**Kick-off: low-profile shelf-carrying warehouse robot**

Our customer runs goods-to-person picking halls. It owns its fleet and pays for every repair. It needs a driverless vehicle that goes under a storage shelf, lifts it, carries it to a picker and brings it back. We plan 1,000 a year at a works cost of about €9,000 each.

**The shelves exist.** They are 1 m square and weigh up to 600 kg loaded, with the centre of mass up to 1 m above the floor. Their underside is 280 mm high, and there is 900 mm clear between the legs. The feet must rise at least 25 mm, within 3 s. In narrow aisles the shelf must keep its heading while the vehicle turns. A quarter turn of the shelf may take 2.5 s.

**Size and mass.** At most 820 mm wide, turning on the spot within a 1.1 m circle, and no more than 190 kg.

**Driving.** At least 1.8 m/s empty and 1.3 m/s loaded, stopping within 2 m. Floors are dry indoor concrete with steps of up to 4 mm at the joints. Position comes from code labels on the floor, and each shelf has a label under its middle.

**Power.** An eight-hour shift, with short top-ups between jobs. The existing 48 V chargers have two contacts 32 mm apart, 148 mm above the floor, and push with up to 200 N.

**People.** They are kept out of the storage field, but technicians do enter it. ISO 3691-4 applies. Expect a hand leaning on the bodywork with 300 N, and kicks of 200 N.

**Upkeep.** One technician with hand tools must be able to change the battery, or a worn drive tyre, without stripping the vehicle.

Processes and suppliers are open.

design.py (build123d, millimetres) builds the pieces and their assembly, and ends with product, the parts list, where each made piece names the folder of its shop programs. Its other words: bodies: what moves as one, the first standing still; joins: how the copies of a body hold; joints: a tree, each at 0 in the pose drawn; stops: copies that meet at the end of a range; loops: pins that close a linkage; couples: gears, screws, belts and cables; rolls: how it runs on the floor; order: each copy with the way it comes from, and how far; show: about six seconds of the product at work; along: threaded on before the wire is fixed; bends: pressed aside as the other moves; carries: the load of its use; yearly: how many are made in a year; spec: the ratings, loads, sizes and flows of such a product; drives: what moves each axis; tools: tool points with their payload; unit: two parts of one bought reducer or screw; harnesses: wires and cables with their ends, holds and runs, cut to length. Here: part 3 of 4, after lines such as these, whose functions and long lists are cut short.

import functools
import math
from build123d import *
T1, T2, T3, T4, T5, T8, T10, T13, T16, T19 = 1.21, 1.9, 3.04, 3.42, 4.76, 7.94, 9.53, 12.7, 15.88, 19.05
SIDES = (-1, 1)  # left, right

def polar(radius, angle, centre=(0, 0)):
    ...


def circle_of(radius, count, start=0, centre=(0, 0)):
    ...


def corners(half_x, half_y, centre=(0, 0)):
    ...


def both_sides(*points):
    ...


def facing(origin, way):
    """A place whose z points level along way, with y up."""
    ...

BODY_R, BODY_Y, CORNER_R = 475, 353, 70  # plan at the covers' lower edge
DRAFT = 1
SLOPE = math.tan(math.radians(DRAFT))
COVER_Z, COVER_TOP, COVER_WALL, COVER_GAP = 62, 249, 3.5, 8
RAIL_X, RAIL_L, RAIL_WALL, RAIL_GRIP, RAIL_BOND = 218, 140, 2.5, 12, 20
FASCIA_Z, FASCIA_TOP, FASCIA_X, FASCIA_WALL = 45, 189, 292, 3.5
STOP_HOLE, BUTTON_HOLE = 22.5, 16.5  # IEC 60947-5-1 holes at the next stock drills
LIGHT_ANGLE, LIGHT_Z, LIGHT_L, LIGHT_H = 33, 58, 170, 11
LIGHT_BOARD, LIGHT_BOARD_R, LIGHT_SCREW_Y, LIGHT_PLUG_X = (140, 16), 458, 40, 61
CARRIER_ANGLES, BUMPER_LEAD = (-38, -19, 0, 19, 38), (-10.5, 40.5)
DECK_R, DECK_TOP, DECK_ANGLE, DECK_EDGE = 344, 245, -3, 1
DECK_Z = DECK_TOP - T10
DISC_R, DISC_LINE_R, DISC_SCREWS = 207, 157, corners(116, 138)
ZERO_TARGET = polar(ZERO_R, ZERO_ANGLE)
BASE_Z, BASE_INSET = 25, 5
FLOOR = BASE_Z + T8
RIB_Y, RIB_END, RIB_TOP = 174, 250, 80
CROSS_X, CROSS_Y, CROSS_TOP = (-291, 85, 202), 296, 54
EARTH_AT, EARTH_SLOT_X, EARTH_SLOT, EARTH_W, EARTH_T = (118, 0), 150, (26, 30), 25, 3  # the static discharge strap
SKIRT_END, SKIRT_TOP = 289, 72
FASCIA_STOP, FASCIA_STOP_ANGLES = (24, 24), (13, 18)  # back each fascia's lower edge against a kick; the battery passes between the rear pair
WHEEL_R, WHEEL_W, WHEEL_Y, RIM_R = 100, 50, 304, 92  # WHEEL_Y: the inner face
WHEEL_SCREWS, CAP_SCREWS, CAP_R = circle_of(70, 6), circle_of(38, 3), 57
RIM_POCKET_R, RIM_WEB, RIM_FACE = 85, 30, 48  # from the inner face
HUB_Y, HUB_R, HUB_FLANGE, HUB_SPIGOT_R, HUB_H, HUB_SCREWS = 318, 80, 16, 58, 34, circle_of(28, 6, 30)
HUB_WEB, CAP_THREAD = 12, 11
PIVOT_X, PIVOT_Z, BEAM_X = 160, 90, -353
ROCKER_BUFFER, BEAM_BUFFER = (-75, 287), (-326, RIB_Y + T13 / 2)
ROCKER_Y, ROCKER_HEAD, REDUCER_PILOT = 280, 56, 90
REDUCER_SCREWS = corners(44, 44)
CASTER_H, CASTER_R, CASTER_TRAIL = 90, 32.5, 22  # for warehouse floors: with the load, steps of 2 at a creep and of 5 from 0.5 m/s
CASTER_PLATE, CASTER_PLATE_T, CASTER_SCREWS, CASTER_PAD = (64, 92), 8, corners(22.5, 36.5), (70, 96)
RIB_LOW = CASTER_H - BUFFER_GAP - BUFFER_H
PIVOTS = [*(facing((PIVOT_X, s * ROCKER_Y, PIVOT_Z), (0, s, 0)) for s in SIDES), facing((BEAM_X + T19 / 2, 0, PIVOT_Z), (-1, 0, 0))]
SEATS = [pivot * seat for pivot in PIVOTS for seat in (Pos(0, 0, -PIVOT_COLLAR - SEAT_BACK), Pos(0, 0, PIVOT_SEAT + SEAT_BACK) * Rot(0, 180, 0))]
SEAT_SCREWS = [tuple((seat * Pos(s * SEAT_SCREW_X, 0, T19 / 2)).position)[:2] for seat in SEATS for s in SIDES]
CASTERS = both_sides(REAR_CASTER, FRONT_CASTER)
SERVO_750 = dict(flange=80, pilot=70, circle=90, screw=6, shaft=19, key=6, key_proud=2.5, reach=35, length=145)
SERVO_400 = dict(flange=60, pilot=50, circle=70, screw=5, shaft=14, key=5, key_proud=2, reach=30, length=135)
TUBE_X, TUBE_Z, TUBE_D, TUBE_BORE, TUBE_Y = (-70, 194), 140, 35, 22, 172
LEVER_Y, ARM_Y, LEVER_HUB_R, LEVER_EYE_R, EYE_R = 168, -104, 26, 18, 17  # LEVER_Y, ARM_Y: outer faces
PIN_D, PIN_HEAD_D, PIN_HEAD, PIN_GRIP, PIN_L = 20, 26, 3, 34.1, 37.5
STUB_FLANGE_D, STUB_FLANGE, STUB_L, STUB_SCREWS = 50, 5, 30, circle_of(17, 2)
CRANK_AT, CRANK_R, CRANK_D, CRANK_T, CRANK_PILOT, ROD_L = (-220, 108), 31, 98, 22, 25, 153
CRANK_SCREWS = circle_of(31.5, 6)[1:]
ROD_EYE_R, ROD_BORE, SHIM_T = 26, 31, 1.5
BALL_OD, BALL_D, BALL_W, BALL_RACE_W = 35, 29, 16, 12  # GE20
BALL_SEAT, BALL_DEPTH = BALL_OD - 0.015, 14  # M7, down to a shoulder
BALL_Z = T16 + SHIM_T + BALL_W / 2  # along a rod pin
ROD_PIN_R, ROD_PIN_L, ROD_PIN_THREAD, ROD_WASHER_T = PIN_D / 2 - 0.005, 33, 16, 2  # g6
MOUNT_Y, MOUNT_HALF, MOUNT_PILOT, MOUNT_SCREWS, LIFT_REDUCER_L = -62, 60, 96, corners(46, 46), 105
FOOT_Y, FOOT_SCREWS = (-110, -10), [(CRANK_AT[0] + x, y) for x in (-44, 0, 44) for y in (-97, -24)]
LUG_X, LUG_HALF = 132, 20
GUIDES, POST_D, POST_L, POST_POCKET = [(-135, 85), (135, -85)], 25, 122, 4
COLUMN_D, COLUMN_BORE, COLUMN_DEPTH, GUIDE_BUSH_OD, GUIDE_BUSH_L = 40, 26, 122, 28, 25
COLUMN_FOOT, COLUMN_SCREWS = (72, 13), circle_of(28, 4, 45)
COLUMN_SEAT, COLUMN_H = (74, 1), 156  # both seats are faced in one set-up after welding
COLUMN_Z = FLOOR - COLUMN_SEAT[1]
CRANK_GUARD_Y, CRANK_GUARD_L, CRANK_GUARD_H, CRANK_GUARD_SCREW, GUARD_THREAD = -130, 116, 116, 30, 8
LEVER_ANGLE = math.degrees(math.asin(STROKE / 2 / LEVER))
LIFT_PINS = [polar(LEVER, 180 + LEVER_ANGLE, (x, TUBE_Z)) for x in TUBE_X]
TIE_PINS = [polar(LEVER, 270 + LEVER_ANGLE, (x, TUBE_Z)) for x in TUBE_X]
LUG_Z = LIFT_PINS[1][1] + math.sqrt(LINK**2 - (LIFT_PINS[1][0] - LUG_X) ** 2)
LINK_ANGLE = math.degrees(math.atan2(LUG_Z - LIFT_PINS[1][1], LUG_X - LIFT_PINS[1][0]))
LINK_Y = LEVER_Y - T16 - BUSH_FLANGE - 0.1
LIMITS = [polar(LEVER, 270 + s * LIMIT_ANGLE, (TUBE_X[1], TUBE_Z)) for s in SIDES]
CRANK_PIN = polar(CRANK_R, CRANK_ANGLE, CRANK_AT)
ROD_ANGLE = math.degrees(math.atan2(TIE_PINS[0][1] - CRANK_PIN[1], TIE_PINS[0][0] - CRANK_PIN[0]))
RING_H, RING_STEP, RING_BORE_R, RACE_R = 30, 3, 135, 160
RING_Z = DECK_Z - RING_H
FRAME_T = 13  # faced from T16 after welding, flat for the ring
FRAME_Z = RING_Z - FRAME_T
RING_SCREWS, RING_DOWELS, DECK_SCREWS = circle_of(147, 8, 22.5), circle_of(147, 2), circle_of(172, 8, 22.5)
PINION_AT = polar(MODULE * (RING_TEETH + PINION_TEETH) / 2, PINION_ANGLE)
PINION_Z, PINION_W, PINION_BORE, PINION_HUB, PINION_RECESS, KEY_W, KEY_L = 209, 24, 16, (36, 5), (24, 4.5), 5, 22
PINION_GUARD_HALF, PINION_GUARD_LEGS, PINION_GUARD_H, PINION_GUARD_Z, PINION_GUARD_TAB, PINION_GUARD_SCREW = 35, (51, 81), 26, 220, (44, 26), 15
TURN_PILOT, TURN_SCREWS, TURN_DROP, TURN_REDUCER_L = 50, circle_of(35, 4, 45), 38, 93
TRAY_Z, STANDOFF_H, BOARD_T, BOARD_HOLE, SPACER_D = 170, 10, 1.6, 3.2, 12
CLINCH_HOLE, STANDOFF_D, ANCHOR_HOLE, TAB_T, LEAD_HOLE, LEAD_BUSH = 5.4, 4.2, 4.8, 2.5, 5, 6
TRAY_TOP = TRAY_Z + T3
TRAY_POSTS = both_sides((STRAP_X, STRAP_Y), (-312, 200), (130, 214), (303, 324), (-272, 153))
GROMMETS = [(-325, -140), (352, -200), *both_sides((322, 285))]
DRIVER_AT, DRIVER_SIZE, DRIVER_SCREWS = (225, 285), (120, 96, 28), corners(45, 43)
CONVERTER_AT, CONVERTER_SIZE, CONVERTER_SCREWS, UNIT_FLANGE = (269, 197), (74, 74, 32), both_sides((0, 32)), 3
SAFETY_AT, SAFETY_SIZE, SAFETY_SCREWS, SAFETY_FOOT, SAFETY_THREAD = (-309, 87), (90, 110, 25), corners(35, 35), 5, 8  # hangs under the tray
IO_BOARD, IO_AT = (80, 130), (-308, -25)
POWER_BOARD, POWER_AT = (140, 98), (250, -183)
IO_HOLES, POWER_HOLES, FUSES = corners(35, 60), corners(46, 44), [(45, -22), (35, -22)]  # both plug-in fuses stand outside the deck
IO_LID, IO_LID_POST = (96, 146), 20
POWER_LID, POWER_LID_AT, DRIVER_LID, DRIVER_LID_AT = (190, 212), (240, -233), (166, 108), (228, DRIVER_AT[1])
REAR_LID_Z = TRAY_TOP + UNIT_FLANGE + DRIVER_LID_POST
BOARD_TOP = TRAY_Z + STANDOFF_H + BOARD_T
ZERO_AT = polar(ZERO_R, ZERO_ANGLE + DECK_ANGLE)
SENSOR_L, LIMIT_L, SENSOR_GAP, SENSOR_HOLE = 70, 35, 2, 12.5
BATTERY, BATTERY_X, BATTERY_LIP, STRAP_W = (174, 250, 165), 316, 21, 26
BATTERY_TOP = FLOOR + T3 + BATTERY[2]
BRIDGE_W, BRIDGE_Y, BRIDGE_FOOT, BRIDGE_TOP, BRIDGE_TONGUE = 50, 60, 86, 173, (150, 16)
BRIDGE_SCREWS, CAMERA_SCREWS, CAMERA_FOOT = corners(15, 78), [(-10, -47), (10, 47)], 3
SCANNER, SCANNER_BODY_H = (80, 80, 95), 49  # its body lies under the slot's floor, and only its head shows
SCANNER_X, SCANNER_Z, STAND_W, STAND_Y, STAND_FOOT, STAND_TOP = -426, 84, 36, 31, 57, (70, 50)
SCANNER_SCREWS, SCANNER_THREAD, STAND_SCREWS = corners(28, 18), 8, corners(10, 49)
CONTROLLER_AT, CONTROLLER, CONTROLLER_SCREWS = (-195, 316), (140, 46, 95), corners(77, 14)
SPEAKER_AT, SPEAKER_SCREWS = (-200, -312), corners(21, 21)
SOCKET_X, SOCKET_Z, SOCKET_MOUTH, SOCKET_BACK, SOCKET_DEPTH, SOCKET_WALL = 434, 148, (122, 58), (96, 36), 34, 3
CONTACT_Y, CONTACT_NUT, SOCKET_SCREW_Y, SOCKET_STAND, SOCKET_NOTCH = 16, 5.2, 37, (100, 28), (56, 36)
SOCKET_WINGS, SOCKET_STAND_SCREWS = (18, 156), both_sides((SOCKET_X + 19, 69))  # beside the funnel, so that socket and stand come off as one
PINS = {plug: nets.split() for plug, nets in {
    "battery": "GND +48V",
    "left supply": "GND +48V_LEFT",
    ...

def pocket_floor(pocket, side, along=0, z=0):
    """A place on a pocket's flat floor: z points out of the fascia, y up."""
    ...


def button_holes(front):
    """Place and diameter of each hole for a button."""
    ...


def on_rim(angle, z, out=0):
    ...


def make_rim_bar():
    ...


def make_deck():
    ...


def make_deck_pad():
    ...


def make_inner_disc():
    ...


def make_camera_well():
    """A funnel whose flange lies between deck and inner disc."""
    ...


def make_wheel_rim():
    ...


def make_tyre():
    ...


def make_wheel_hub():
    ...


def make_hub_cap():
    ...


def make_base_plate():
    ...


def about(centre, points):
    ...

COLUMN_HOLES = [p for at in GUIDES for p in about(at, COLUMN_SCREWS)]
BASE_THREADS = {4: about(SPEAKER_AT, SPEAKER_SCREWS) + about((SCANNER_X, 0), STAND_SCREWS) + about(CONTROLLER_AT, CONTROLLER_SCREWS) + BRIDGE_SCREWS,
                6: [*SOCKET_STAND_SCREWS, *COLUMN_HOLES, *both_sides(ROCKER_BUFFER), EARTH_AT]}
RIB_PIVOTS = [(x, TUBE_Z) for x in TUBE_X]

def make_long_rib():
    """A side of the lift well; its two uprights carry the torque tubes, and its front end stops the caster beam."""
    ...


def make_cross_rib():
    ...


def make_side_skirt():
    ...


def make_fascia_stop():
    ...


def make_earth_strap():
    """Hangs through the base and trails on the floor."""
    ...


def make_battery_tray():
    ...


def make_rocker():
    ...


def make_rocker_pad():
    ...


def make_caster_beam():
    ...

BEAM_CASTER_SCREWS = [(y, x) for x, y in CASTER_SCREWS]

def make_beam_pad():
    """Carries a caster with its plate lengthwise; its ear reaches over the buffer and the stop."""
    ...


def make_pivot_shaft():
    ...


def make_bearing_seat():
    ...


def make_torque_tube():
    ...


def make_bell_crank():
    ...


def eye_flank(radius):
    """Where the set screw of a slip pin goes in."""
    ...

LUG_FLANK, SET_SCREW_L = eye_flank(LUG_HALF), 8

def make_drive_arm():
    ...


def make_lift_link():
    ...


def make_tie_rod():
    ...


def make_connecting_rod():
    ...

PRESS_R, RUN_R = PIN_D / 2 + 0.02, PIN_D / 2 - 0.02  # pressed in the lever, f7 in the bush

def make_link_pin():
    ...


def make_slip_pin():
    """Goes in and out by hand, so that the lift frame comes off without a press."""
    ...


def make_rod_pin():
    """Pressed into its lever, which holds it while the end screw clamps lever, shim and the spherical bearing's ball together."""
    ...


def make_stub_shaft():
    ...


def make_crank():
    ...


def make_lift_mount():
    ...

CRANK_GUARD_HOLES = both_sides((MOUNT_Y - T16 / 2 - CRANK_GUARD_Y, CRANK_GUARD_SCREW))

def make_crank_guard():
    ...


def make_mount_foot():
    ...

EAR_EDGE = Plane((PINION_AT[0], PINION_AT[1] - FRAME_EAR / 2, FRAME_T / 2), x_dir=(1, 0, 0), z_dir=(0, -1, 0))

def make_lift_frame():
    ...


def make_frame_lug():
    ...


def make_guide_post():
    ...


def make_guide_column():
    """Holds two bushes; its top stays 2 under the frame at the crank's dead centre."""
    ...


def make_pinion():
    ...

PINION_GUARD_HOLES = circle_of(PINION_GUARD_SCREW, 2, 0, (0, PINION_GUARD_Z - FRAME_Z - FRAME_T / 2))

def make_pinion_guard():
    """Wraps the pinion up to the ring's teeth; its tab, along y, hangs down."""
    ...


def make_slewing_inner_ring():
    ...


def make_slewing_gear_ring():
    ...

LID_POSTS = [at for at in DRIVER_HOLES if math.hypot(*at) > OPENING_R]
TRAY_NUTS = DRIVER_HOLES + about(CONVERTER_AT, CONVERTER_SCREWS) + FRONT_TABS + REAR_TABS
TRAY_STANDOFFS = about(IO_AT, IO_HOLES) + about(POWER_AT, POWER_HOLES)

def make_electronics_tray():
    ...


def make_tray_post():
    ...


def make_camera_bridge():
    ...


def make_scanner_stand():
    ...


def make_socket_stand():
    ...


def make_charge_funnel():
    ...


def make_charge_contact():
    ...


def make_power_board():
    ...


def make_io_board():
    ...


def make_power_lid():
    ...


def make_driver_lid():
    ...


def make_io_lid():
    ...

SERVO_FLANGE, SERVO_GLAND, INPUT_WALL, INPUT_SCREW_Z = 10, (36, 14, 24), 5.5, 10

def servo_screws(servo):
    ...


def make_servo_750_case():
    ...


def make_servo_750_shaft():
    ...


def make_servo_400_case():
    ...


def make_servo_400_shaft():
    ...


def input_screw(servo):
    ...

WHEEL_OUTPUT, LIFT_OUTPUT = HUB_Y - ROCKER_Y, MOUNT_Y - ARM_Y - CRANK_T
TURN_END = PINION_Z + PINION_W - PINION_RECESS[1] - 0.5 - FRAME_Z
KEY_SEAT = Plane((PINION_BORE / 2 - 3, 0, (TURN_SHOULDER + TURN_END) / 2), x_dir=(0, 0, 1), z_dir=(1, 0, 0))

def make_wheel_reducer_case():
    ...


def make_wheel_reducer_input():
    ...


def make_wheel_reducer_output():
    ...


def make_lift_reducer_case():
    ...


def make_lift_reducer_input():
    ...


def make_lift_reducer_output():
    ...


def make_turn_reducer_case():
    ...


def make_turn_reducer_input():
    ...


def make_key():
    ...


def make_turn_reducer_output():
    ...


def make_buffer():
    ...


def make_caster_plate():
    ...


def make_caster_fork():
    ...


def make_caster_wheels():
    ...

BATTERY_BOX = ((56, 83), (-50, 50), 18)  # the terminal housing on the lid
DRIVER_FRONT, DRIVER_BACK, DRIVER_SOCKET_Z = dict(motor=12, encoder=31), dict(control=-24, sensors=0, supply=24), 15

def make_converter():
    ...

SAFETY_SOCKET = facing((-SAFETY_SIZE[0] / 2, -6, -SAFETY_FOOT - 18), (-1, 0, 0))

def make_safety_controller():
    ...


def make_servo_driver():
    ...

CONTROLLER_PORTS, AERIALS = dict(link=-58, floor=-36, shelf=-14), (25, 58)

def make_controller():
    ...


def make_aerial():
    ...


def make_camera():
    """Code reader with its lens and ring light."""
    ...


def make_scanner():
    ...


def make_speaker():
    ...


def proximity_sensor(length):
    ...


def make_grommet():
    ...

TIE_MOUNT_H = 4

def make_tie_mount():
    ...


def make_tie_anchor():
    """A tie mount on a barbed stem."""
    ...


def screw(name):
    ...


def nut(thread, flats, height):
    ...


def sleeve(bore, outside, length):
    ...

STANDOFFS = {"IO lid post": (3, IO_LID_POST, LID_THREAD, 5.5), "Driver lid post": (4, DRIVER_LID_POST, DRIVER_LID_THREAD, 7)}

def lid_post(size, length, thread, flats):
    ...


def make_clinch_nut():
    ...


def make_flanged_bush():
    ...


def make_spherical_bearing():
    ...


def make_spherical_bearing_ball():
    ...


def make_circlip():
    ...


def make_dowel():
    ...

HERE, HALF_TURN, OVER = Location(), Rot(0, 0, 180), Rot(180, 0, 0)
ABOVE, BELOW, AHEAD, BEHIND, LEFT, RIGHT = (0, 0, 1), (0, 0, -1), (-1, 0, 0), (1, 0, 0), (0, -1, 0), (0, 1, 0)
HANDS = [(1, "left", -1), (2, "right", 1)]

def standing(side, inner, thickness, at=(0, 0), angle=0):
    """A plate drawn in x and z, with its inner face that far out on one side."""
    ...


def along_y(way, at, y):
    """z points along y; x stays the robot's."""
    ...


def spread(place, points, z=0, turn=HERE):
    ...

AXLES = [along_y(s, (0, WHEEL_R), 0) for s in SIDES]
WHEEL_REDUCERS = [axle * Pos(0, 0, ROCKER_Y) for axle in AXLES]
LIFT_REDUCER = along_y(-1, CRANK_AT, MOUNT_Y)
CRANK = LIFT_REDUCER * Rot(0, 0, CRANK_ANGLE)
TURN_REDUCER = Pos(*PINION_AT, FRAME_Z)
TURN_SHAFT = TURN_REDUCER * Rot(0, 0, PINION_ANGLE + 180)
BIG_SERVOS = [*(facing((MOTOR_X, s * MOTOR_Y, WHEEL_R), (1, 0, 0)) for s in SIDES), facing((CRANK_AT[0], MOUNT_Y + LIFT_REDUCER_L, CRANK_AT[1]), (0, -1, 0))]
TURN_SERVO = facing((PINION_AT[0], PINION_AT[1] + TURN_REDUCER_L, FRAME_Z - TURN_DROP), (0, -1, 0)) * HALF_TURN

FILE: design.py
TABLE = Rot(0, 0, DECK_ANGLE)
LUGS = [(-LUG_X, LUG_Z), (LUG_X, LUG_Z)]
LINK_PINS = [along_y(-s, at, s * LEVER_Y) for at in (*LIFT_PINS, *TIE_PINS, *LUGS) for s in SIDES]
ROD_PINS = [along_y(-1, at, ARM_Y + T16) for at in (CRANK_PIN, TIE_PINS[0])]
PIN_NAMES = [*(f"Link pin-{k}" for k in range(1, 9)), *(f"Slip pin-{k}" for k in range(1, 5))]
LUG_PLACES = [end * standing(s * sense, LEVER_Y - T16, T16, LUGS[1]) for end, sense in ((HALF_TURN, -1), (HERE, 1)) for s in SIDES]
DRIVE_ARM = standing(-1, -ARM_Y - T16, T16, RIB_PIVOTS[0], LEVER_ANGLE)
PIN_SCREWS = [lug * Location(eye_flank(RUN_R + SET_SCREW_L)) for lug in LUG_PLACES]
CRANK_GUARD = facing((CRANK_AT[0] - MOUNT_HALF - T2, CRANK_GUARD_Y, CRANK_AT[1]), BEHIND)
PINION_GUARD = along_y(1, (PINION_AT[0], PINION_GUARD_Z), EAR_EDGE.origin.Y - T2)
FASCIA_STOPS = [end * Rot(0, 0, s * angle) * facing((BODY_R - BASE_INSET - T5 - 0.2, 0, FLOOR), BEHIND)
                for end, angle in zip((HALF_TURN, HERE), FASCIA_STOP_ANGLES) for s in SIDES]
STUBS = [along_y(s, at, s * (RIB_Y + T13)) for at in RIB_PIVOTS for s in SIDES]
LIGHTS = [end * Location(pocket_floor(dict(angle=LIGHT_ANGLE, floor=LIGHT_BOARD_R), s, 0, LIGHT_Z)) * (HALF_TURN if s < 0 else HERE) for end in (HERE, HALF_TURN) for s in SIDES]
PANEL = [(end * Location(place), d) for end, front in ((HERE, True), (HALF_TURN, False)) for place, d in button_holes(front)]
STOPS, BUTTONS = ([place for place, d in PANEL if d == hole] for hole in (STOP_HOLE, BUTTON_HOLE))
CASTER_PLATES = [*spread(HERE, CASTERS[:2]), *spread(HERE, CASTERS[2:], 0, Rot(0, 0, 90))]
CASTER_BOLTS = [p for at in CASTERS[2:] for p in about(at, BEAM_CASTER_SCREWS)]
BUFFERS = [*spread(HERE, both_sides(ROCKER_BUFFER), FLOOR), *spread(HERE, both_sides(BEAM_BUFFER), RIB_LOW)]
RAILS = [Pos(x, y, SKIRT_TOP) * (HERE if y > 0 else HALF_TURN) for x, y in corners(RAIL_X, BODY_Y - BASE_INSET)]
CAMERAS = [Pos(0, 0, BRIDGE_TOP), Pos(0, 0, BRIDGE_TOP - T3) * OVER]
CHARGE_SOCKET = facing((SOCKET_X, 0, SOCKET_Z), (1, 0, 0))
LIMIT_SENSORS, ZERO_SENSOR = [along_y(1, at, -LEVER_Y - PIN_HEAD - SENSOR_GAP) for at in LIMITS], Pos(*ZERO_AT, DECK_Z - SENSOR_GAP)

# Every screw in metal has a locking patch on its thread. The crank screws are of class 12.9, and carry the lift's torque by friction.
SCREWS = {
    "Seat screw": "ISO10642 M8x20", "Foot screw": "ISO10642 M8x20", "Column screw": "ISO4762 M6x20", "Guide screw": "ISO10642 M8x20",
    "Caster screw": "ISO4762 M8x20", "Reducer screw": "ISO4762 M8x25", "Servo screw": "ISO4762 M6x20", "Hub screw": "ISO4762 M8x20",
    "Wheel screw": "ISO4762 M8x25", "Hub cap screw": "ISO10642 M4x12", "Trim screw": "ISO7380 M4x8", "Bumper screw": "ISO10642 M3x6",
    "Mount screw": "ISO4762 M10x25", "Crank screw": "ISO4762 M8x25", "Stub screw": "ISO10642 M5x16", "Ring screw": "ISO4762 M8x30",
    "Turn reducer screw": "ISO10642 M6x25", "Turn servo screw": "ISO4762 M5x20", "Pinion screw": "ISO7380 M5x12", "Deck screw": "ISO10642 M8x25",
    "Disc screw": "ISO10642 M4x12", "Zero target screw": "ISO10642 M6x8", "Post foot screw": "ISO10642 M6x20", "Tray screw": "ISO7380 M6x16",
    "Cover post screw": "ISO7380 M6x16", "Cover screw": "ISO7380 M6x16", "Floor screw": "ISO4762 M4x10", "Camera screw": "ISO4762 M3x6",
    "Scanner screw": "ISO4762 M4x10", "Socket stand screw": "ISO4762 M6x12", "Funnel screw": "ISO4762 M4x8", "Driver screw": "ISO4762 M4x10",
    "Fascia screw": "ISO4762 M4x8", "Board screw": "ISO4762 M3x6", "Light screw": "TAPPING 2.9x9.5", "Input screw": "ISO4026 M5x5",
    "Pin screw": f"ISO4026 M6x{SET_SCREW_L}", "Guard screw": "ISO4762 M4x8", "Rod screw": "ISO7380 M8x16", "Unit screw": "ISO4762 M4x10",
    "Caster bolt": "ISO4762 M8x30", "Lid screw": "ISO4762 M4x8", "Earth screw": "ISO7380 M6x12",
}
BLACK_SCREWS = ("Wheel screw", "Trim screw", "Disc screw", "Funnel screw", "Crank screw")


# ---------------------------------------------------------------- wiring
# +48V         battery, 30 Ah, with its own 60 A fuse -> power board J1: 39 A with both wheels at their rating, 90 A at the end of a run-up on peak torque
# +48V_LEFT, +48V_RIGHT  through contactors K1 and K2 in series and a 30 A fuse each -> the drivers, 18.5 A each; the lift runs only at a standstill
# +48V_AUX     high-breaking fuse 5 A, 2.3 A -> converter -> +24V_MAIN, 4.1 A of its 10 A
# +24V_DRIVE   fuse 4 A -> each driver 1.2 A: 0.2 for its logic and 0.5 for each of its two brakes
# +24V         fuse 2.5 A, 1.7 A -> by the trunk IO board, controller, safety controller with the contactors' coils, scanner, speaker, lights
# CHARGE       rear contacts -> the battery's charge port, 25 A, which its BMS closes only when docked
# Servo driver-1: left wheel, lift and both lift limits. Servo driver-2: right wheel, turntable and its zero.
# Each motor cable is screened and carries its brake's pair, which the driver switches; its screen lies on FRAME at both ends.
# Each encoder has a screened cable of its own, whose drain wire reaches the driver's case by pin 5. The CAN cable's drain wire lies on GND.
# The safety controller reads the stop buttons (in series, in two channels), both bumpers, the scanner's two outputs and the contactors' mirror contacts.
# Any of them starts a stop of category 1: RUN_A and RUN_B fall. Both carry test pulses, and either alone makes both drivers brake:
# empty from 2.1 m/s at 1.4 m/s2 (1.6 m, friction 0.28), with the deck raised from 1.5 m/s at 1 m/s2 (1.1 m, friction 0.3).
# The safety controller watches that ramp by the drivers' safe speeds. If a wheel lags it by 0.1 s, and after 1.6 s in any case, SAFE_A, SAFE_B and MAIN
# take the torque off, let the brakes in and open both contactors. The first front button restarts. The IO board only passes these lines on.
# The rear push button switches the battery on and off, on a pair of its own to the BMS.
# CAN links controller, IO board, safety controller, drivers and BMS, and is terminated in the controller and in Servo driver-2.
# The safety controller picks the scanner's field by the safe speeds that the drivers send it. Both cameras go to the controller.
# The safety controller bars reversing unless Servo driver-1 reports the lower limit sensor on and the upper one off, and then holds it to 0.05 m/s.

TIE_MOUNTS, TIE_JOINS, TIE_FACES = {"Tie mount": [], "Tie anchor": []}, [], {}
COLOURS = ("red", "black", "yellow", "green", "white", "blue", "orange", "violet", "brown", "grey", "pink", "turquoise") * 2
ENCODER_CABLE = 5.3
# Free lengths of each harness, stretch by stretch
CUTS = {
    "Left wheel": [230, 109, 64, 245, 78],
    "Right wheel": [230, 109, 64, 245, 78],
    "Lift": [147, 112, 155, 112, 99, 82, 155, 90],
    "Turntable": [262, 112, 260, 120],
    "Battery": [46, 98],
    "BMS": [55, 95],
    "Charge": [66, 66],
    "Converter": [90, 130, 125, 70],
    "Left supply": [125],
    "Right supply": [67, 150, 140, 130, 110],
    "Left control": [60, 80],
    "Right control": [145, 150, 115, 105, 80],
    "Trunk": [76, 110, 120, 100, 61, 80],
    "Safety": [60, 90],
    "Limits": [175, 115, 160],
    "Zero": [195, 125, 150],
    "Link": [55, 100, 155],
    "Cameras": [125, 225, 145, 125, 150],
    "Scanner": [85],
    "Speaker": [130, 125, 160],
    "Front bumper": [75, 180],
    "Rear bumper": [80, 115, 170],
    "Front panel": [190, 67, 195, 145, 115, 85, 80, 100, 135, 110],
    "Rear panel": [110, 120, 90, 62, 170, 130, 140, 175],
}


def point(place, x=0, y=0, z=0):
    return [round(v, 2) for v in (place * Pos(x, y, z)).position]


def way_of(place, sense=1, axis="z_dir"):
    return [round(sense * v, 5) for v in getattr(Plane(place), axis)]


def tie(on, at, along, bundle, up=ABOVE, kind="Tie mount", join="glue"):
    """Puts a mount on a face, and ties a bundle of that diameter to it."""
    place = Location(Plane(at, x_dir=along, z_dir=up))
    TIE_MOUNTS[kind].append(place)
    mount = f"{kind}-{len(TIE_MOUNTS[kind])}"
    TIE_JOINS.append([mount, on, join])
    TIE_FACES[mount] = up
    return {"tie": mount, "at": point(place, z=TIE_MOUNT_H + bundle / 2), "along": way_of(place, axis="x_dir")}


def tray_ties(bundle, *places):
    return {f"t{k}": tie("Electronics tray-1", (x, y, TRAY_TOP), (*polar(1, angle), 0), bundle, kind="Tie anchor", join="snap")
            for k, (x, y, angle) in enumerate(places, 1)}


def fascia_tie(on, angle, z, bundle, upright=False):
    wall = Rot(0, 0, angle) * Pos(BODY_R - FASCIA_WALL - 0.04 - (z - COVER_Z) * SLOPE, 0, z) * Rot(0, -90 - DRAFT, 0)
    return tie(on, wall.position, way_of(wall, axis="x_dir" if upright else "y_dir"), bundle, way_of(wall))


def lead(on, at, out, **more):
    return {"on": on, "by": "lead", "at": list(at), "out": list(out), **more}


def plug(on, kind, at, out, row=RIGHT, **more):
    return {"on": on, "by": kind, "at": list(at), "out": list(out), "row": list(row), **more}


def header(board_name, reference, **more):
    return {"board": board_name, "ref": reference, **more}


def driver_plug(side, kind, end, y, **more):
    at = (DRIVER_AT[0] + end * DRIVER_SIZE[0] / 2, side * DRIVER_AT[1] + y, TRAY_TOP + DRIVER_SOCKET_Z)
    return plug(f"Servo driver-{SIDES.index(side) + 1}", kind, at, (end, 0, 0), **more)


def pin_to_pin(kind, start, end, size, *amps):
    """amps flow in the first pairs; the rest are signals."""
    colours = ("black", "red") if PINS[kind][0] == "GND" else COLOURS
    return [[net, f"{start}.{k + 1}", f"{end}.{k + 1}", f"{size} {'black' if net == 'GND' else colours[k]}", amps[k // 2] if k < 2 * len(amps) else 0.1]
            for k, net in enumerate(PINS[kind])]


def cable(kind, diameter, start, end, nets, colours=COLOURS, amps=(0.1,) * 6, first_pins=(1, 1)):
    return {"kind": kind, "d": diameter, "from": start, "to": end, "cores": [[net, *(str(k + pin) for pin in first_pins), colours[k], amps[k]] for k, net in enumerate(nets)]}


def sensor_lead(name, place, length):
    return lead(name, point(place, z=-length), way_of(place, -1))


def sensor_cable(end, first_pin=1):
    return cable("3x0.14 robot cable", 3.5, end, "driver", ("+24V_SENSOR", "GND", end.upper()), ("brown", "blue", "black"), first_pins=(1, first_pin))


def post_tie(k, z, bundle, angle=180):
    return {"tie": f"Tray post-{k}", "at": [*polar((SPACER_D + bundle) / 2 + 0.1, angle, TRAY_POSTS[k - 1]), z], "along": list(ABOVE)}


def through(grommet):
    return (*grommet, TRAY_Z - 10), (*grommet, TRAY_TOP + 5)


def harness(name, after, ends, holds, runs, wires=(), cables=(), cover=None):
    cuts = iter(CUTS[name])
    laid = [[item for station in run[:-1] for item in ([station, next(cuts)] if isinstance(station, str) else [list(station)])] + [run[-1]] for run in runs]
    return {"name": name, "after": after, "ends": ends, "holds": holds, "runs": [{"via": run, "cover": cover} if cover else run for run in laid],
            "wires": list(wires), "cables": list(cables)}


def servo_harness(name, servo, glands, out, side, socket_side, ties, guides=((), ()), small=False):
    ends = {"motor": lead(servo, glands[0], out), "encoder": lead(servo, glands[1], out),
            "output": driver_plug(side, "Mega-Fit 2x3", -1, socket_side * DRIVER_FRONT["motor"], keyed="by its label"),
            "feedback": driver_plug(side, "Micro-Fit 2x3", -1, socket_side * DRIVER_FRONT["encoder"], keyed="by its label")}
    kind, diameter, amps = ("6x1.5 screened robot cable", 10, 10) if small else ("6x3.3 screened robot cable", 13.2, 19)
    holds = tray_ties(diameter + ENCODER_CABLE, *ties)
    first, last = min(holds), max(holds)
    runs = [["motor", *guides[0], *holds, "output"], ["encoder", *guides[1], first], [last, "feedback"]]
    colours = ("brown", "black", "grey", "green-yellow", "white 1.5 mm2", "blue 1.5 mm2")
    cables = [cable(kind, diameter, "motor", "output", PINS["motor"], colours, (amps, amps, amps, 0, 0.5, 0.5)),
              cable("4x0.25 screened robot cable with drain wire", ENCODER_CABLE, "encoder", "feedback", PINS["encoder"], (*COLOURS[:4], "bare"))]
    return harness(name, "Tray screw-1", ends, holds, runs, cables=cables)

def servo_glands(place, sense=1):
    return [point(place, 9 * s * sense, SERVO_750["flange"] / 2 + SERVO_GLAND[1] / 2, 9 + SERVO_GLAND[2] - SERVO_750["length"]) for s in SIDES]


def panel_harness(name, k, board_end, buttons, holds, runs):
    """Stop button, push buttons and both lights of a fascia, wired on the bench to one plug."""
    stop = STOPS[k - 1]
    terminals = {f"{contact}{n}": point(stop, x, -19, z) for contact, x in ((1, -5), (2, 5)) for n, z in ((1, -28), (2, -38))}
    ends = {"board": {**board_end, "after": "Fascia screw-1"}, "stop": {"on": f"Stop button contacts-{k}", "by": "ferrule", "at": point(stop, 0, -19, -33), "out": list(BELOW), "pins": terminals}}
    pins = [f"stop.{terminal}" for terminal in terminals]
    for n in buttons:
        place = BUTTONS[n - 1]
        ends[f"button{n}"] = plug(f"Push button-{n}", "solder", point(place, z=-26), way_of(place, -1), ABOVE, pitch=5)
        pins += [f"button{n}.1", f"button{n}.2"]
    for n in (2 * k - 1, 2 * k):
        ends[f"light{n}"] = header(f"Light board-{n}", "J1")
        pins += [f"light{n}.1", f"light{n}.2"]
    wires = [[net + ">LIGHT" * net.endswith("LIGHTS"), f"board.{n + 1}", pins[n], f"AWG24 {COLOURS[n]}", 0.08] for n, net in enumerate(PINS[name.lower()])]
    return harness(name, f"Push button nut-{buttons[-1]}", ends, holds, runs, wires, cover="tape")


POWER, IO = "Power board-1", "IO board-1"
BOX_X, BOX_Z = [BATTERY_X + x for x in BATTERY_BOX[0]], BATTERY_TOP + BATTERY_BOX[2] / 2
PORTS = {name: (CONTROLLER_AT[0] + x, CONTROLLER_AT[1], FLOOR + CONTROLLER[2]) for name, x in CONTROLLER_PORTS.items()}
BUMPER_LEADS = [end * Location(on_rim(*BUMPER_LEAD, -LEAD_BUSH)) for end in (HALF_TURN, HERE)]
LANES = dict(converter=199, control=208, supply=218)  # across the tray, ahead of the battery
TRUNK_WIRES = PINS["trunk"].index("CAN_H")

HARNESSES = [
    *(servo_harness(f"{hand.title()} wheel", f"Servo 750 W-{k}", servo_glands(BIG_SERVOS[k - 1], s), BEHIND, s, s, [(-20, 274 * s, 7 * s), (88, 288 * s, 7 * s)],
                    [[(-110, 258 * s, 190)], [(-110, 278 * s, 186)]]) for k, hand, s in HANDS),
    servo_harness("Lift", "Servo 750 W-3", servo_glands(BIG_SERVOS[2]), LEFT, -1, 1, [(-220, 12, -90), (-220, -100, -90), (-130, -206, -10), (-25, -243, -24), (70, -267, 0)]),
    servo_harness("Turntable", "Servo 400 W-1", [point(TURN_SERVO, x, 0, -SERVO_400["length"]) for x in (9, -9)], RIGHT, 1, -1, [(48, 253, 45)], small=True),
    harness("Battery", "Tray screw-1", {"pack": lead("Battery-1", (BOX_X[1] - 8, BATTERY_BOX[1][0], BOX_Z), LEFT, row=list(BEHIND), pitch=7), "board": header(POWER, "J1")},
            {"lid": tie("Battery-1", (BOX_X[1] - 8, -95, BATTERY_TOP), LEFT, 12.8)}, [["pack", "lid", "board"]], pin_to_pin("battery", "pack", "board", "8 mm2 silicone", 39), cover="sleeve"),
    harness("BMS", "Tray screw-1", {"pack": lead("Battery-1", (BOX_X[0] + 4, BATTERY_BOX[1][0], BOX_Z), LEFT), "board": header(POWER, "J9")},
            {"lid": tie("Battery-1", (BOX_X[0] + 4, -100, BATTERY_TOP), LEFT, 3.4)}, [["pack", "lid", (366, -138, 202), "board"]], pin_to_pin("bms", "pack", "board", "AWG24"), cover="twisted"),
    harness("Charge", "Funnel screw-1",
            {**{end: plug(f"Charge contact-{k}", "ring M6", (SOCKET_X - CONTACT_NUT, -s * CONTACT_Y, SOCKET_Z), ABOVE, AHEAD) for (k, _, s), end in zip(HANDS, ("plus", "minus"))},
             "pack": plug("Battery-1", "XT60", (BOX_X[1], 0, BOX_Z), BEHIND, after="Socket stand screw-1")}, {},
            [["minus", (430, -10, 195), "pack"], ["plus", (430, 10, 195), "pack"]],
            [["GND", "minus.1", "pack.1", "AWG12 silicone black", 25], ["CHARGE", "plus.1", "pack.2", "AWG12 silicone red", 25]]),
    harness("Converter", "Tray screw-1", {"board": header(POWER, "J10"), "unit": lead("Converter-1", (CONVERTER_AT[0] - CONVERTER_SIZE[0] / 2, CONVERTER_AT[1], TRAY_TOP + 12), AHEAD)},
            tray_ties(5.8, *((LANES["converter"], y, 90) for y in (-95, 30, 150))),
            [["board", (192, -140, 215), "t1", "t2", "t3", "unit"]], pin_to_pin("converter", "board", "unit", "AWG18", 2.3, 4.1), cover="twisted"),
    harness("Left supply", "Tray screw-1", {"board": header(POWER, "J2"), "driver": driver_plug(-1, "XT60", 1, DRIVER_BACK["supply"])}, {},
            [["board", (366, -240, 187), "driver"]], pin_to_pin("left supply", "board", "driver", "AWG12 silicone", 18.5), cover="sleeve"),
    harness("Right supply", "Tray screw-1", {"board": header(POWER, "J3"), "driver": driver_plug(1, "XT60", 1, DRIVER_BACK["supply"])},
            tray_ties(9.8, (LANES["supply"], -55, 90), (LANES["supply"], 90, 90), (310, 141, 5), (358, 240, 100)),
            [["board", "t1", "t2", (225, 133, 182), "t3", (350, 172, 182), "t4", (338, 300, 186), "driver"]], pin_to_pin("right supply", "board", "driver", "AWG12 silicone", 18.5), cover="sleeve"),
    harness("Left control", "Tray screw-1", {"board": header(POWER, "J6"), "driver": driver_plug(-1, "Micro-Fit 2x4", 1, DRIVER_BACK["control"])},
            {"top": tie("Servo driver-1", (277.5, -275, TRAY_TOP + DRIVER_SIZE[2]), LEFT, 5.3)},
            [["board", (268, -238, 210), "top", (310, -305, 205), "driver"]], pin_to_pin("control", "board", "driver", "AWG22", 1.2), cover="twisted"),
    harness("Right control", "Tray screw-1", {"board": header(POWER, "J7"), "driver": driver_plug(1, "Micro-Fit 2x4", 1, DRIVER_BACK["control"])},
            tray_ties(5.3, (LANES["control"], -40, 90), (LANES["control"], 104, 90), (285, 152, 0), (342, 215, 90)),
            [["board", (204, -143, 210), "t1", "t2", (222, 145, 180), "t3", (335, 176, 180), "t4", "driver"]], pin_to_pin("control", "board", "driver", "AWG22", 1.2), cover="twisted"),
    harness("Trunk", "Tray screw-1", {"io": header(IO, "J1"), "power": header(POWER, "J4")},
            tray_ties(10, (-245, -146, -20), (-150, -186, -12), (-40, -208, -18), (45, -249, -5), (105, -250, 15)),
            [["io", "t1", "t2", "t3", "t4", "t5", "power"]], pin_to_pin("trunk", "io", "power", "AWG22", 1.7)[:TRUNK_WIRES],
            [cable("2x0.25 screened twisted CAN cable with drain wire", 4.8, "io", "power", PINS["trunk"][TRUNK_WIRES:], ("yellow", "green", "bare"),
                   first_pins=(TRUNK_WIRES + 1,) * 2)], "braid"),
    harness("Safety", "Tray screw-1", {"io": header(IO, "J4"), "unit": plug("Safety controller-1", "Micro-Fit 2x12", point(Pos(*SAFETY_AT, TRAY_Z) * SAFETY_SOCKET), AHEAD)},
            tray_ties(8.3, (-349, 86, 180)), [["io", "t1", (-389, 83, 166), "unit"]], pin_to_pin("safety", "io", "unit", "AWG24", 0.4), cover="twisted"),
    harness("Limits", "Tray screw-1",
            {"top": sensor_lead("Limit sensor-1", LIMIT_SENSORS[0], LIMIT_L), "bottom": sensor_lead("Limit sensor-2", LIMIT_SENSORS[1], LIMIT_L),
             "driver": driver_plug(-1, "Micro-Fit 2x3", 1, DRIVER_BACK["sensors"], fitted_in_place=True)},
            {"tray": tie("Electronics tray-1", (272, -222, TRAY_Z), BEHIND, 7, BELOW)},
            [["top", (162, -230, 110), (215, -224, 160), "tray"], ["bottom", (231, -230, 110), "tray"], ["tray", (322, -245, 152), *through(GROMMETS[2]), "driver"]],
            cables=[sensor_cable("top"), sensor_cable("bottom", 4)]),
    harness("Zero", "Tray screw-1",
            {"zero": sensor_lead("Zero sensor-1", ZERO_SENSOR, SENSOR_L), "driver": driver_plug(1, "Micro-Fit 2x3", 1, DRIVER_BACK["sensors"], fitted_in_place=True)},
            {"rib": tie("Long rib-2", (200, RIB_Y + T13, 100), BEHIND, 3.5, RIGHT), "tray": tie("Electronics tray-1", (290, 215, TRAY_Z), BEHIND, 3.5, BELOW)},
            [["zero", (105, 197, 85), (150, 195, 75), "rib", "tray", (324, 245, 155), *through(GROMMETS[3]), "driver"]], cables=[sensor_cable("zero")]),
    harness("Link", "Tray screw-1", {"io": header(IO, "J3"), "controller": plug("Controller-1", "Micro-Fit 2x2", PORTS["link"], ABOVE, BEHIND)},
            tray_ties(3.8, (-290, 100, 90), (-272, 195, 78)), [["io", "t1", "t2", (-256, 295, 175), "controller"]], pin_to_pin("link", "io", "controller", "AWG22", 0.8), cover="twisted"),
    harness("Cameras", "Floor screw-1",
            {"up": lead("Camera-1", point(CAMERAS[0], -25, 0, 12), AHEAD), "down": lead("Camera-2", point(CAMERAS[1], -25, -18, 6), AHEAD),
             **{name: plug("Controller-1", "RJ45", PORTS[name], ABOVE, BEHIND, keyed="by its boot's colour", after="Tray screw-1") for name in ("shelf", "floor")}},
            {"tongue": tie("Camera bridge-1", (8 - BRIDGE_TONGUE[0], 0, BRIDGE_TOP), AHEAD, 10), "t1": {**tray_ties(10, (-188, 196, 98))["t1"], "after": "Tray screw-1"}},
            [["up", "tongue", (-182, 45, 181), "t1", (-206, 300, 176), "shelf"], ["down", (-75, 16, 175), "tongue"], ["t1", (-226, 300, 176), "floor"]],
            cables=[{"kind": "Cat6", "d": 5, "from": start, "to": end, "amps": 0.1} for start, end in (("up", "shelf"), ("down", "floor"))]),
    harness("Scanner", "Tray screw-1", {"scanner": lead("Laser scanner-1", (SCANNER_X + 32, -30, SCANNER_Z + SCANNER_BODY_H), ABOVE), "io": header(IO, "J7")}, {},
            [["scanner", (-386, -29, 174), "io"]], cables=[cable("6x0.14 cable", 4.5, "scanner", "io", PINS["scanner"])]),
    harness("Speaker", "Tray screw-1", {"speaker": lead("Speaker-1", (SPEAKER_AT[0] - 20, SPEAKER_AT[1], FLOOR + 25), AHEAD), "io": header(IO, "J6")},
            {"floor": tie("Base plate-1", (-316, -270, FLOOR), RIGHT, 3), "post": post_tie(3, 125, 3, -90)},
            [["speaker", (-298, -306, 44), "floor", "post", *through(GROMMETS[0]), "io"]], pin_to_pin("speaker", "speaker", "io", "AWG24", 0.1), cover="twisted"),
    harness("Front bumper", "Bumper edge-2", {"edge": lead("Bumper edge-1", point(BUMPER_LEADS[0]), way_of(BUMPER_LEADS[0], -1), pitch=1.5), "io": header(IO, "J5", fitted_in_place=True)},
            {"stand": tie("Scanner stand-1", (SCANNER_X, STAND_Y + T3, 66), BEHIND, 2.4, RIGHT)},
            [["edge", (-450, 62, 56), "stand", (-396, 46, 82), (-378, 46, 125), (-380, 40, 174), "io"]], pin_to_pin("front bumper", "edge", "io", "AWG24", 0.01), cover="twisted"),
    harness("Rear bumper", "Bumper edge-2", {"edge": lead("Bumper edge-2", point(BUMPER_LEADS[1]), way_of(BUMPER_LEADS[1], -1), pitch=1.5), "power": header(POWER, "J8", fitted_in_place=True)},
            {"floor": tie("Base plate-1", (412, -138, FLOOR), AHEAD, 2.4), "post": post_tie(1, 125, 2.4, 0)},
            [["edge", (436, -100, 38), "floor", "post", *through(GROMMETS[1]), (328, -209, 205), "power"]], pin_to_pin("rear bumper", "edge", "power", "AWG24", 0.01), cover="twisted"),
    panel_harness("Front panel", 1, header(IO, "J2"), (1, 2, 3),
                  {"right": fascia_tie("Front fascia-1", 162, 92, 6.4), "middle": fascia_tie("Front fascia-1", 170, 92, 6.8),
                   "nose": fascia_tie("Front fascia-1", 179, 66, 3.4), "left": fascia_tie("Front fascia-1", 195, 80, 3.4)},
                  [["stop", (-352, 255, 72), (-410, 178, 84), "right", "middle", (-446, 54, 104), (-398, 52, 128), (-382, 16, 180), "board"],
                   *([f"button{n}", (-407, 176, 88 + 4 * n), "right"] for n in (1, 2, 3)), ["light2", (-408, 172, 72), "right"], ["light1", (-410, -165, 70), "left", "nose", "middle"]]),
    panel_harness("Rear panel", 2, header(POWER, "J5"), (4,),
                  {"right": fascia_tie("Rear fascia-1", 11, 82, 4.8), "riser": fascia_tie("Rear fascia-1", -10, 140, 6, True),
                   "middle": fascia_tie("Rear fascia-1", -3, 86, 4.8), "top": fascia_tie("Rear fascia-1", -14.5, 180, 6)},
                  [["stop", (415, 138, 85), "right", "middle", "riser", "top", (415, -176, 192), "board"],
                   ["light3", (412, 165, 68), "right"], ["button4", (411, -135, 112), (450, -88, 114), "riser"], ["light4", (412, -165, 68), (456, -90, 100), "riser"]]),
]

if __name__ == "__main__":
    long_rib, cross_rib, rim_bar, side_skirt = make_long_rib(), make_cross_rib(), make_rim_bar(), make_side_skirt()
    rocker, rocker_pad, beam_pad, pivot_shaft, bearing_seat = make_rocker(), make_rocker_pad(), make_beam_pad(), make_pivot_shaft(), make_bearing_seat()
    bell_crank, lift_link, tie_rod, frame_lug, flanged_bush = make_bell_crank(), make_lift_link(), make_tie_rod(), make_frame_lug(), make_flanged_bush()

    def each(piece, places):
        return [place * piece for place in places]

    def screws(name, *places):
        return each(screw(SCREWS[name]), [place for group in places for place in group])

    assembly = Compound(children=[
        Pos(0, 0, BASE_Z) * make_base_plate(),  # Base plate-1
        *[standing(s, RIB_Y, T13) * long_rib for s in SIDES],  # Long rib
        *[facing((x - T10 / 2, 0, FLOOR), (1, 0, 0)) * cross_rib for x in CROSS_X],  # Cross rib
        *[end * rim_bar for end in (HALF_TURN, HERE)],  # Rim bar
        *[end * standing(s, BODY_Y - BASE_INSET - T5, T5) * side_skirt for end in (HALF_TURN, HERE) for s in SIDES],  # Side skirt
        *each(make_fascia_stop(), FASCIA_STOPS),  # Fascia stop
        Pos(BATTERY_X, 0, FLOOR) * make_battery_tray(),  # Battery tray-1
        HERE * make_earth_strap(),  # Earth strap-1
        Pos(*EARTH_AT, FLOOR + EARTH_T) * sleeve(6.4, 12, 1.6),  # Earth washer-1
        *screws("Earth screw", [Pos(*EARTH_AT, FLOOR + EARTH_T + 1.6)]),  # Earth screw
        *each(make_buffer(), BUFFERS),  # Buffer

        *[standing(s, ROCKER_Y, T19) * rocker for s in SIDES],  # Rocker
        Pos(*CASTERS[0], CASTER_H + T13) * OVER * rocker_pad,  # Rocker pad-1
        Pos(*CASTERS[1], CASTER_H) * rocker_pad,  # Rocker pad-2
        PIVOTS[2] * Pos(0, -PIVOT_Z, 0) * make_caster_beam(),  # Caster beam-1
        Pos(*CASTERS[2], CASTER_H + T13) * OVER * beam_pad,  # Beam pad-1
        Pos(*CASTERS[3], CASTER_H) * beam_pad,  # Beam pad-2
        *[pivot * pivot_shaft for pivot in PIVOTS],  # Pivot shaft
        *[seat * bearing_seat for seat in SEATS],  # Bearing seat
        *each(flanged_bush, [seat * Pos(0, 0, T19) for seat in SEATS]),  # Pivot bush
        *screws("Seat screw", spread(HERE, SEAT_SCREWS, BASE_Z, OVER)),  # Seat screw
        *each(make_caster_plate(), CASTER_PLATES),  # Caster plate
        *each(make_caster_fork(), spread(HERE, CASTERS)),  # Caster fork
        *each(make_caster_wheels(), [along_y(1, (x + CASTER_TRAIL, CASTER_R), y) for x, y in CASTERS]),  # Caster wheels
        *screws("Caster screw", *(spread(plate, CASTER_SCREWS, CASTER_H - CASTER_PLATE_T, OVER) for plate in CASTER_PLATES[:2])),  # Caster screw
        *screws("Caster bolt", spread(HERE, CASTER_BOLTS, CASTER_H + T13)),  # Caster bolt
        *each(nut(8, 13, 6.8), spread(HERE, CASTER_BOLTS, CASTER_H - CASTER_PLATE_T, OVER)),  # Caster nut

        *each(make_servo_750_case(), BIG_SERVOS),  # Servo 750 W
        *each(make_servo_750_shaft(), BIG_SERVOS),  # Servo 750 W rotor
        *screws("Servo screw", *(spread(servo, servo_screws(SERVO_750), -SERVO_FLANGE, OVER) for servo in BIG_SERVOS)),  # Servo screw
        *each(make_wheel_reducer_case(), WHEEL_REDUCERS),  # Wheel reducer
        *each(make_wheel_reducer_input(), BIG_SERVOS[:2]),  # Wheel reducer input
        *each(make_wheel_reducer_output(), WHEEL_REDUCERS),  # Wheel reducer output
        *screws("Reducer screw", *(spread(place, REDUCER_SCREWS, -10, OVER) for place in WHEEL_REDUCERS)),  # Reducer screw
        *each(make_wheel_hub(), [axle * Pos(0, 0, HUB_Y) for axle in AXLES]),  # Wheel hub
        *each(make_wheel_rim(), [axle * Pos(0, 0, WHEEL_Y) for axle in AXLES]),  # Wheel rim
        *each(make_tyre(), [axle * Pos(0, 0, WHEEL_Y) for axle in AXLES]),  # Tyre
        *each(make_hub_cap(), [axle * Pos(0, 0, HUB_Y + HUB_H) for axle in AXLES]),  # Hub cap
        *screws("Hub screw", *(spread(axle, HUB_SCREWS, HUB_Y + HUB_WEB) for axle in AXLES)),  # Hub screw
        *screws("Wheel screw", *(spread(axle, WHEEL_SCREWS, WHEEL_Y + RIM_FACE - 9) for axle in AXLES)),  # Wheel screw
        *screws("Hub cap screw", *(spread(axle, CAP_SCREWS, HUB_Y + HUB_H + T4) for axle in AXLES)),  # Hub cap screw

        Pos(0, 0, FLOOR) * make_mount_foot(),  # Mount foot-1
        LIFT_REDUCER * make_lift_mount(),  # Lift mount-1
        *screws("Foot screw", spread(HERE, FOOT_SCREWS, BASE_Z, OVER)),  # Foot screw
        LIFT_REDUCER * make_lift_reducer_case(),  # Lift reducer-1
        BIG_SERVOS[2] * make_lift_reducer_input(),  # Lift reducer input-1
        CRANK * make_lift_reducer_output(),  # Lift reducer output-1
        *screws("Mount screw", spread(LIFT_REDUCER, MOUNT_SCREWS, -10, OVER)),  # Mount screw
        CRANK * Pos(0, 0, LIFT_OUTPUT) * make_crank(),  # Crank-1
        *screws("Crank screw", spread(CRANK, CRANK_SCREWS, LIFT_OUTPUT + CRANK_T - 9)),  # Crank screw
        CRANK_GUARD * make_crank_guard(),  # Crank guard-1
        ROD_PINS[0] * Pos(0, 0, BALL_Z - BALL_RACE_W / 2 + BALL_DEPTH - T16) * Rot(0, 0, ROD_ANGLE) * make_connecting_rod(),  # Connecting rod-1
        *each(make_spherical_bearing(), [pin * Pos(0, 0, BALL_Z) for pin in ROD_PINS]),  # Spherical bearing
        *each(make_spherical_bearing_ball(), [pin * Pos(0, 0, BALL_Z) for pin in ROD_PINS]),  # Spherical bearing ball
        *each(make_rod_pin(), ROD_PINS),  # Rod pin
        *each(sleeve(PIN_D + 0.1, 28, SHIM_T), [pin * Pos(0, 0, T16) for pin in ROD_PINS]),  # Shim ring
        *each(sleeve(8.4, 24, ROD_WASHER_T), [pin * Pos(0, 0, BALL_Z + BALL_W / 2) for pin in ROD_PINS]),  # Rod washer
        *screws("Rod screw", [pin * Pos(0, 0, BALL_Z + BALL_W / 2 + ROD_WASHER_T) for pin in ROD_PINS]),  # Rod screw
        *each(make_torque_tube(), [along_y(1, at, 0) for at in RIB_PIVOTS]),  # Torque tube
        *[standing(s, LEVER_Y - T16, T16, at, LEVER_ANGLE) * bell_crank for at in RIB_PIVOTS for s in SIDES],  # Bell crank
        DRIVE_ARM * make_drive_arm(),  # Drive arm-1
        *[along_y(s, at, s * TUBE_Y) * flanged_bush for at in RIB_PIVOTS for s in SIDES],  # Tube bush
        *each(make_stub_shaft(), STUBS),  # Stub shaft
        *screws("Stub screw", *(spread(stub, STUB_SCREWS, STUB_FLANGE) for stub in STUBS)),  # Stub screw
        *[along_y(s, at, s * (LINK_Y - T16)) * Rot(0, 0, -s * LINK_ANGLE) * lift_link for at in LIFT_PINS for s in SIDES],  # Lift link
        *[along_y(s, TIE_PINS[0], s * (LINK_Y - T16)) * tie_rod for s in SIDES],  # Tie rod
        *[pin * Pos(0, 0, LEVER_Y - LINK_Y) * OVER * flanged_bush for pin in LINK_PINS],  # Link bush
        *each(make_link_pin(), [place for place, name in zip(LINK_PINS, PIN_NAMES) if name.startswith("Link")]),  # Link pin
        *each(make_slip_pin(), [place for place, name in zip(LINK_PINS, PIN_NAMES) if name.startswith("Slip")]),  # Slip pin
        *screws("Pin screw", PIN_SCREWS),  # Pin screw
        *each(make_circlip(), [pin * Pos(0, 0, PIN_GRIP + 0.05) for pin in LINK_PINS]),  # Circlip
        Pos(0, 0, FRAME_Z) * make_lift_frame(),  # Lift frame-1
        *each(frame_lug, LUG_PLACES),  # Frame lug
        *each(make_guide_post(), spread(HERE, GUIDES, FRAME_Z + POST_POCKET)),  # Guide post
        *screws("Guide screw", spread(HERE, GUIDES, RING_Z)),  # Guide screw
        *each(make_guide_column(), spread(HERE, GUIDES, COLUMN_Z)),  # Guide column
        *each(sleeve(POST_D, GUIDE_BUSH_OD, GUIDE_BUSH_L), [Pos(*at, COLUMN_Z + COLUMN_H - 1 - k * GUIDE_BUSH_L) for k in (2, 1) for at in GUIDES]),  # Guide bush
        *screws("Column screw", spread(HERE, COLUMN_HOLES, COLUMN_Z + COLUMN_FOOT[1])),  # Column screw

        Pos(0, 0, RING_Z) * make_slewing_inner_ring(),  # Slewing inner ring-1
        TABLE * Pos(0, 0, RING_Z) * make_slewing_gear_ring(),  # Slewing gear ring-1
        *each(make_dowel(), spread(HERE, RING_DOWELS, RING_Z - 10)),  # Ring dowel
        *screws("Ring screw", spread(HERE, RING_SCREWS, RING_Z + RING_H - RING_STEP - 9)),  # Ring screw
        TURN_REDUCER * make_turn_reducer_case(),  # Turn reducer-1
        TURN_SERVO * make_turn_reducer_input(),  # Turn reducer input-1
        TURN_SHAFT * make_turn_reducer_output(),  # Turn reducer output-1
        *screws("Turn reducer screw", spread(TURN_REDUCER, TURN_SCREWS, FRAME_T)),  # Turn reducer screw
        TURN_SERVO * make_servo_400_case(),  # Servo 400 W-1
        TURN_SERVO * make_servo_400_shaft(),  # Servo 400 W rotor-1
        *screws("Turn servo screw", spread(TURN_SERVO, servo_screws(SERVO_400), -SERVO_FLANGE, OVER)),  # Turn servo screw
        *screws("Input screw", [place * Location(input_screw(SERVO_750).offset(-0.5)) for place in BIG_SERVOS],
                [TURN_SERVO * Location(input_screw(SERVO_400).offset(-0.5))]),  # Input screw
        TURN_SHAFT * Location(KEY_SEAT) * make_key(),  # Key-1
        TURN_SHAFT * Pos(0, 0, PINION_Z - FRAME_Z) * make_pinion(),  # Pinion-1
        TURN_SHAFT * Pos(0, 0, TURN_END + 0.5) * sleeve(5.3, 20, 1.2),  # Pinion washer-1
        *screws("Pinion screw", [TURN_SHAFT * Pos(0, 0, TURN_END + 1.7)]),  # Pinion screw
        PINION_GUARD * make_pinion_guard(),  # Pinion guard-1
        *screws("Guard screw", spread(CRANK_GUARD, CRANK_GUARD_HOLES, 0, OVER), spread(PINION_GUARD, PINION_GUARD_HOLES, 0, OVER)),  # Guard screw
        TABLE * Pos(0, 0, DECK_Z) * make_deck(),  # Deck-1
        *screws("Deck screw", spread(TABLE, DECK_SCREWS, DECK_TOP)),  # Deck screw
        *screws("Zero target screw", spread(TABLE, [ZERO_TARGET], DECK_Z, OVER)),  # Zero target screw
        *each(make_deck_pad(), [TABLE * Rot(0, 0, 90 * k) * Pos(0, 0, DECK_TOP) for k in range(4)]),  # Deck pad
        TABLE * Pos(0, 0, DECK_TOP) * make_camera_well(),  # Camera well-1
        TABLE * Pos(0, 0, DECK_TOP) * make_inner_disc(),  # Inner disc-1
        *screws("Disc screw", spread(TABLE, DISC_SCREWS, DECK_TOP + T4)),  # Disc screw

        Pos(0, 0, FLOOR) * make_camera_bridge(),  # Camera bridge-1
        *each(make_camera(), CAMERAS),  # Camera
        *screws("Camera screw", *(spread(camera, CAMERA_SCREWS, CAMERA_FOOT) for camera in CAMERAS)),  # Camera screw
        Pos(SCANNER_X, 0, FLOOR) * make_scanner_stand(),  # Scanner stand-1
        Pos(SCANNER_X, 0, SCANNER_Z) * make_scanner(),  # Laser scanner-1
        *screws("Scanner screw", spread(Pos(SCANNER_X, 0), SCANNER_SCREWS, SCANNER_Z - T3, OVER)),  # Scanner screw
        Pos(*CONTROLLER_AT, FLOOR) * make_controller(),  # Controller-1
        *each(make_aerial(), spread(Pos(*CONTROLLER_AT), [(x, 0) for x in AERIALS], FLOOR + CONTROLLER[2])),  # Aerial
        Pos(*SPEAKER_AT, FLOOR) * make_speaker(),  # Speaker-1
        *screws("Floor screw", spread(HERE, BASE_THREADS[4][:4], FLOOR + 3), spread(HERE, BASE_THREADS[4][4:8], FLOOR + T3),
                spread(HERE, BASE_THREADS[4][8:12], FLOOR + 3), spread(HERE, BRIDGE_SCREWS, FLOOR + T3)),  # Floor screw
        *each(proximity_sensor(LIMIT_L), LIMIT_SENSORS),  # Limit sensor
        ZERO_SENSOR * proximity_sensor(SENSOR_L),  # Zero sensor-1
        *each(nut(12, 18, 6), [*(along_y(-1, at, -RIB_Y - T13) for at in LIMITS), Pos(*ZERO_AT, RING_Z), Pos(*ZERO_AT, FRAME_Z) * OVER]),  # Sensor nut
        Pos(SOCKET_X, 0, FLOOR) * make_socket_stand(),  # Socket stand-1
        *screws("Socket stand screw", spread(HERE, SOCKET_STAND_SCREWS, FLOOR + T5)),  # Socket stand screw
        CHARGE_SOCKET * make_charge_funnel(),  # Charge funnel-1
        *screws("Funnel screw", spread(CHARGE_SOCKET, circle_of(SOCKET_SCREW_Y, 2), SOCKET_WALL)),  # Funnel screw
        *each(make_charge_contact(), spread(CHARGE_SOCKET, circle_of(CONTACT_Y, 2), SOCKET_WALL)),  # Charge contact
        *each(nut(6, 10, CONTACT_NUT), [place for z in (0, -CONTACT_NUT - 0.8) for place in spread(CHARGE_SOCKET, circle_of(CONTACT_Y, 2), z, OVER)]),  # Contact nut

        *each(make_tray_post(), spread(HERE, TRAY_POSTS, FLOOR)),  # Tray post
        *screws("Post foot screw", spread(HERE, TRAY_POSTS, BASE_Z, OVER)),  # Post foot screw
        Pos(0, 0, TRAY_Z) * make_electronics_tray(),  # Electronics tray-1
        *screws("Tray screw", spread(HERE, TRAY_POSTS[:2], TRAY_TOP + T2), spread(HERE, TRAY_POSTS[2:], TRAY_TOP)),  # Tray screw
        *each(make_clinch_nut(), spread(HERE, TRAY_NUTS, TRAY_Z, OVER)),  # Clinch nut
        *each(sleeve(3, STANDOFF_D, STANDOFF_H), spread(HERE, TRAY_STANDOFFS, TRAY_Z)),  # Standoff

        *each(make_grommet(), spread(HERE, GROMMETS, TRAY_TOP)),  # Grommet
        *each(make_tie_mount(), TIE_MOUNTS["Tie mount"]),  # Tie mount
        *each(make_tie_anchor(), TIE_MOUNTS["Tie anchor"]),  # Tie anchor
        Pos(*IO_AT, TRAY_Z + STANDOFF_H) * make_io_board(),  # IO board-1
        Pos(*POWER_AT, TRAY_Z + STANDOFF_H) * make_power_board(),  # Power board-1
        *each(lid_post(*STANDOFFS["IO lid post"]), spread(Pos(*IO_AT), IO_HOLES, BOARD_TOP)),  # IO lid post
        *each(lid_post(*STANDOFFS["Driver lid post"]), spread(HERE, LID_POSTS, TRAY_TOP + UNIT_FLANGE)),  # Driver lid post
        Pos(*IO_AT, BOARD_TOP + IO_LID_POST) * make_io_lid(),  # IO lid-1
        Pos(*POWER_LID_AT, REAR_LID_Z) * make_power_lid(),  # Power lid-1
        Pos(*DRIVER_LID_AT, REAR_LID_Z) * make_driver_lid(),  # Driver lid-1
        *screws("Board screw", spread(Pos(*IO_AT), IO_HOLES, BOARD_TOP + IO_LID_POST + T1), spread(Pos(*POWER_AT), POWER_HOLES, BOARD_TOP)),  # Board screw
        *screws("Lid screw", spread(HERE, LID_POSTS, REAR_LID_Z + T2)),  # Lid screw
        Pos(*CONVERTER_AT, TRAY_TOP) * make_converter(),  # Converter-1
        Pos(*SAFETY_AT, TRAY_Z) * make_safety_controller(),  # Safety controller-1
        *screws("Unit screw", spread(Pos(*CONVERTER_AT), CONVERTER_SCREWS, TRAY_TOP + UNIT_FLANGE), spread(Pos(*SAFETY_AT), SAFETY_SCREWS, TRAY_TOP)),  # Unit screw
        *each(make_servo_driver(), spread(HERE, both_sides(DRIVER_AT), TRAY_TOP)),  # Servo driver
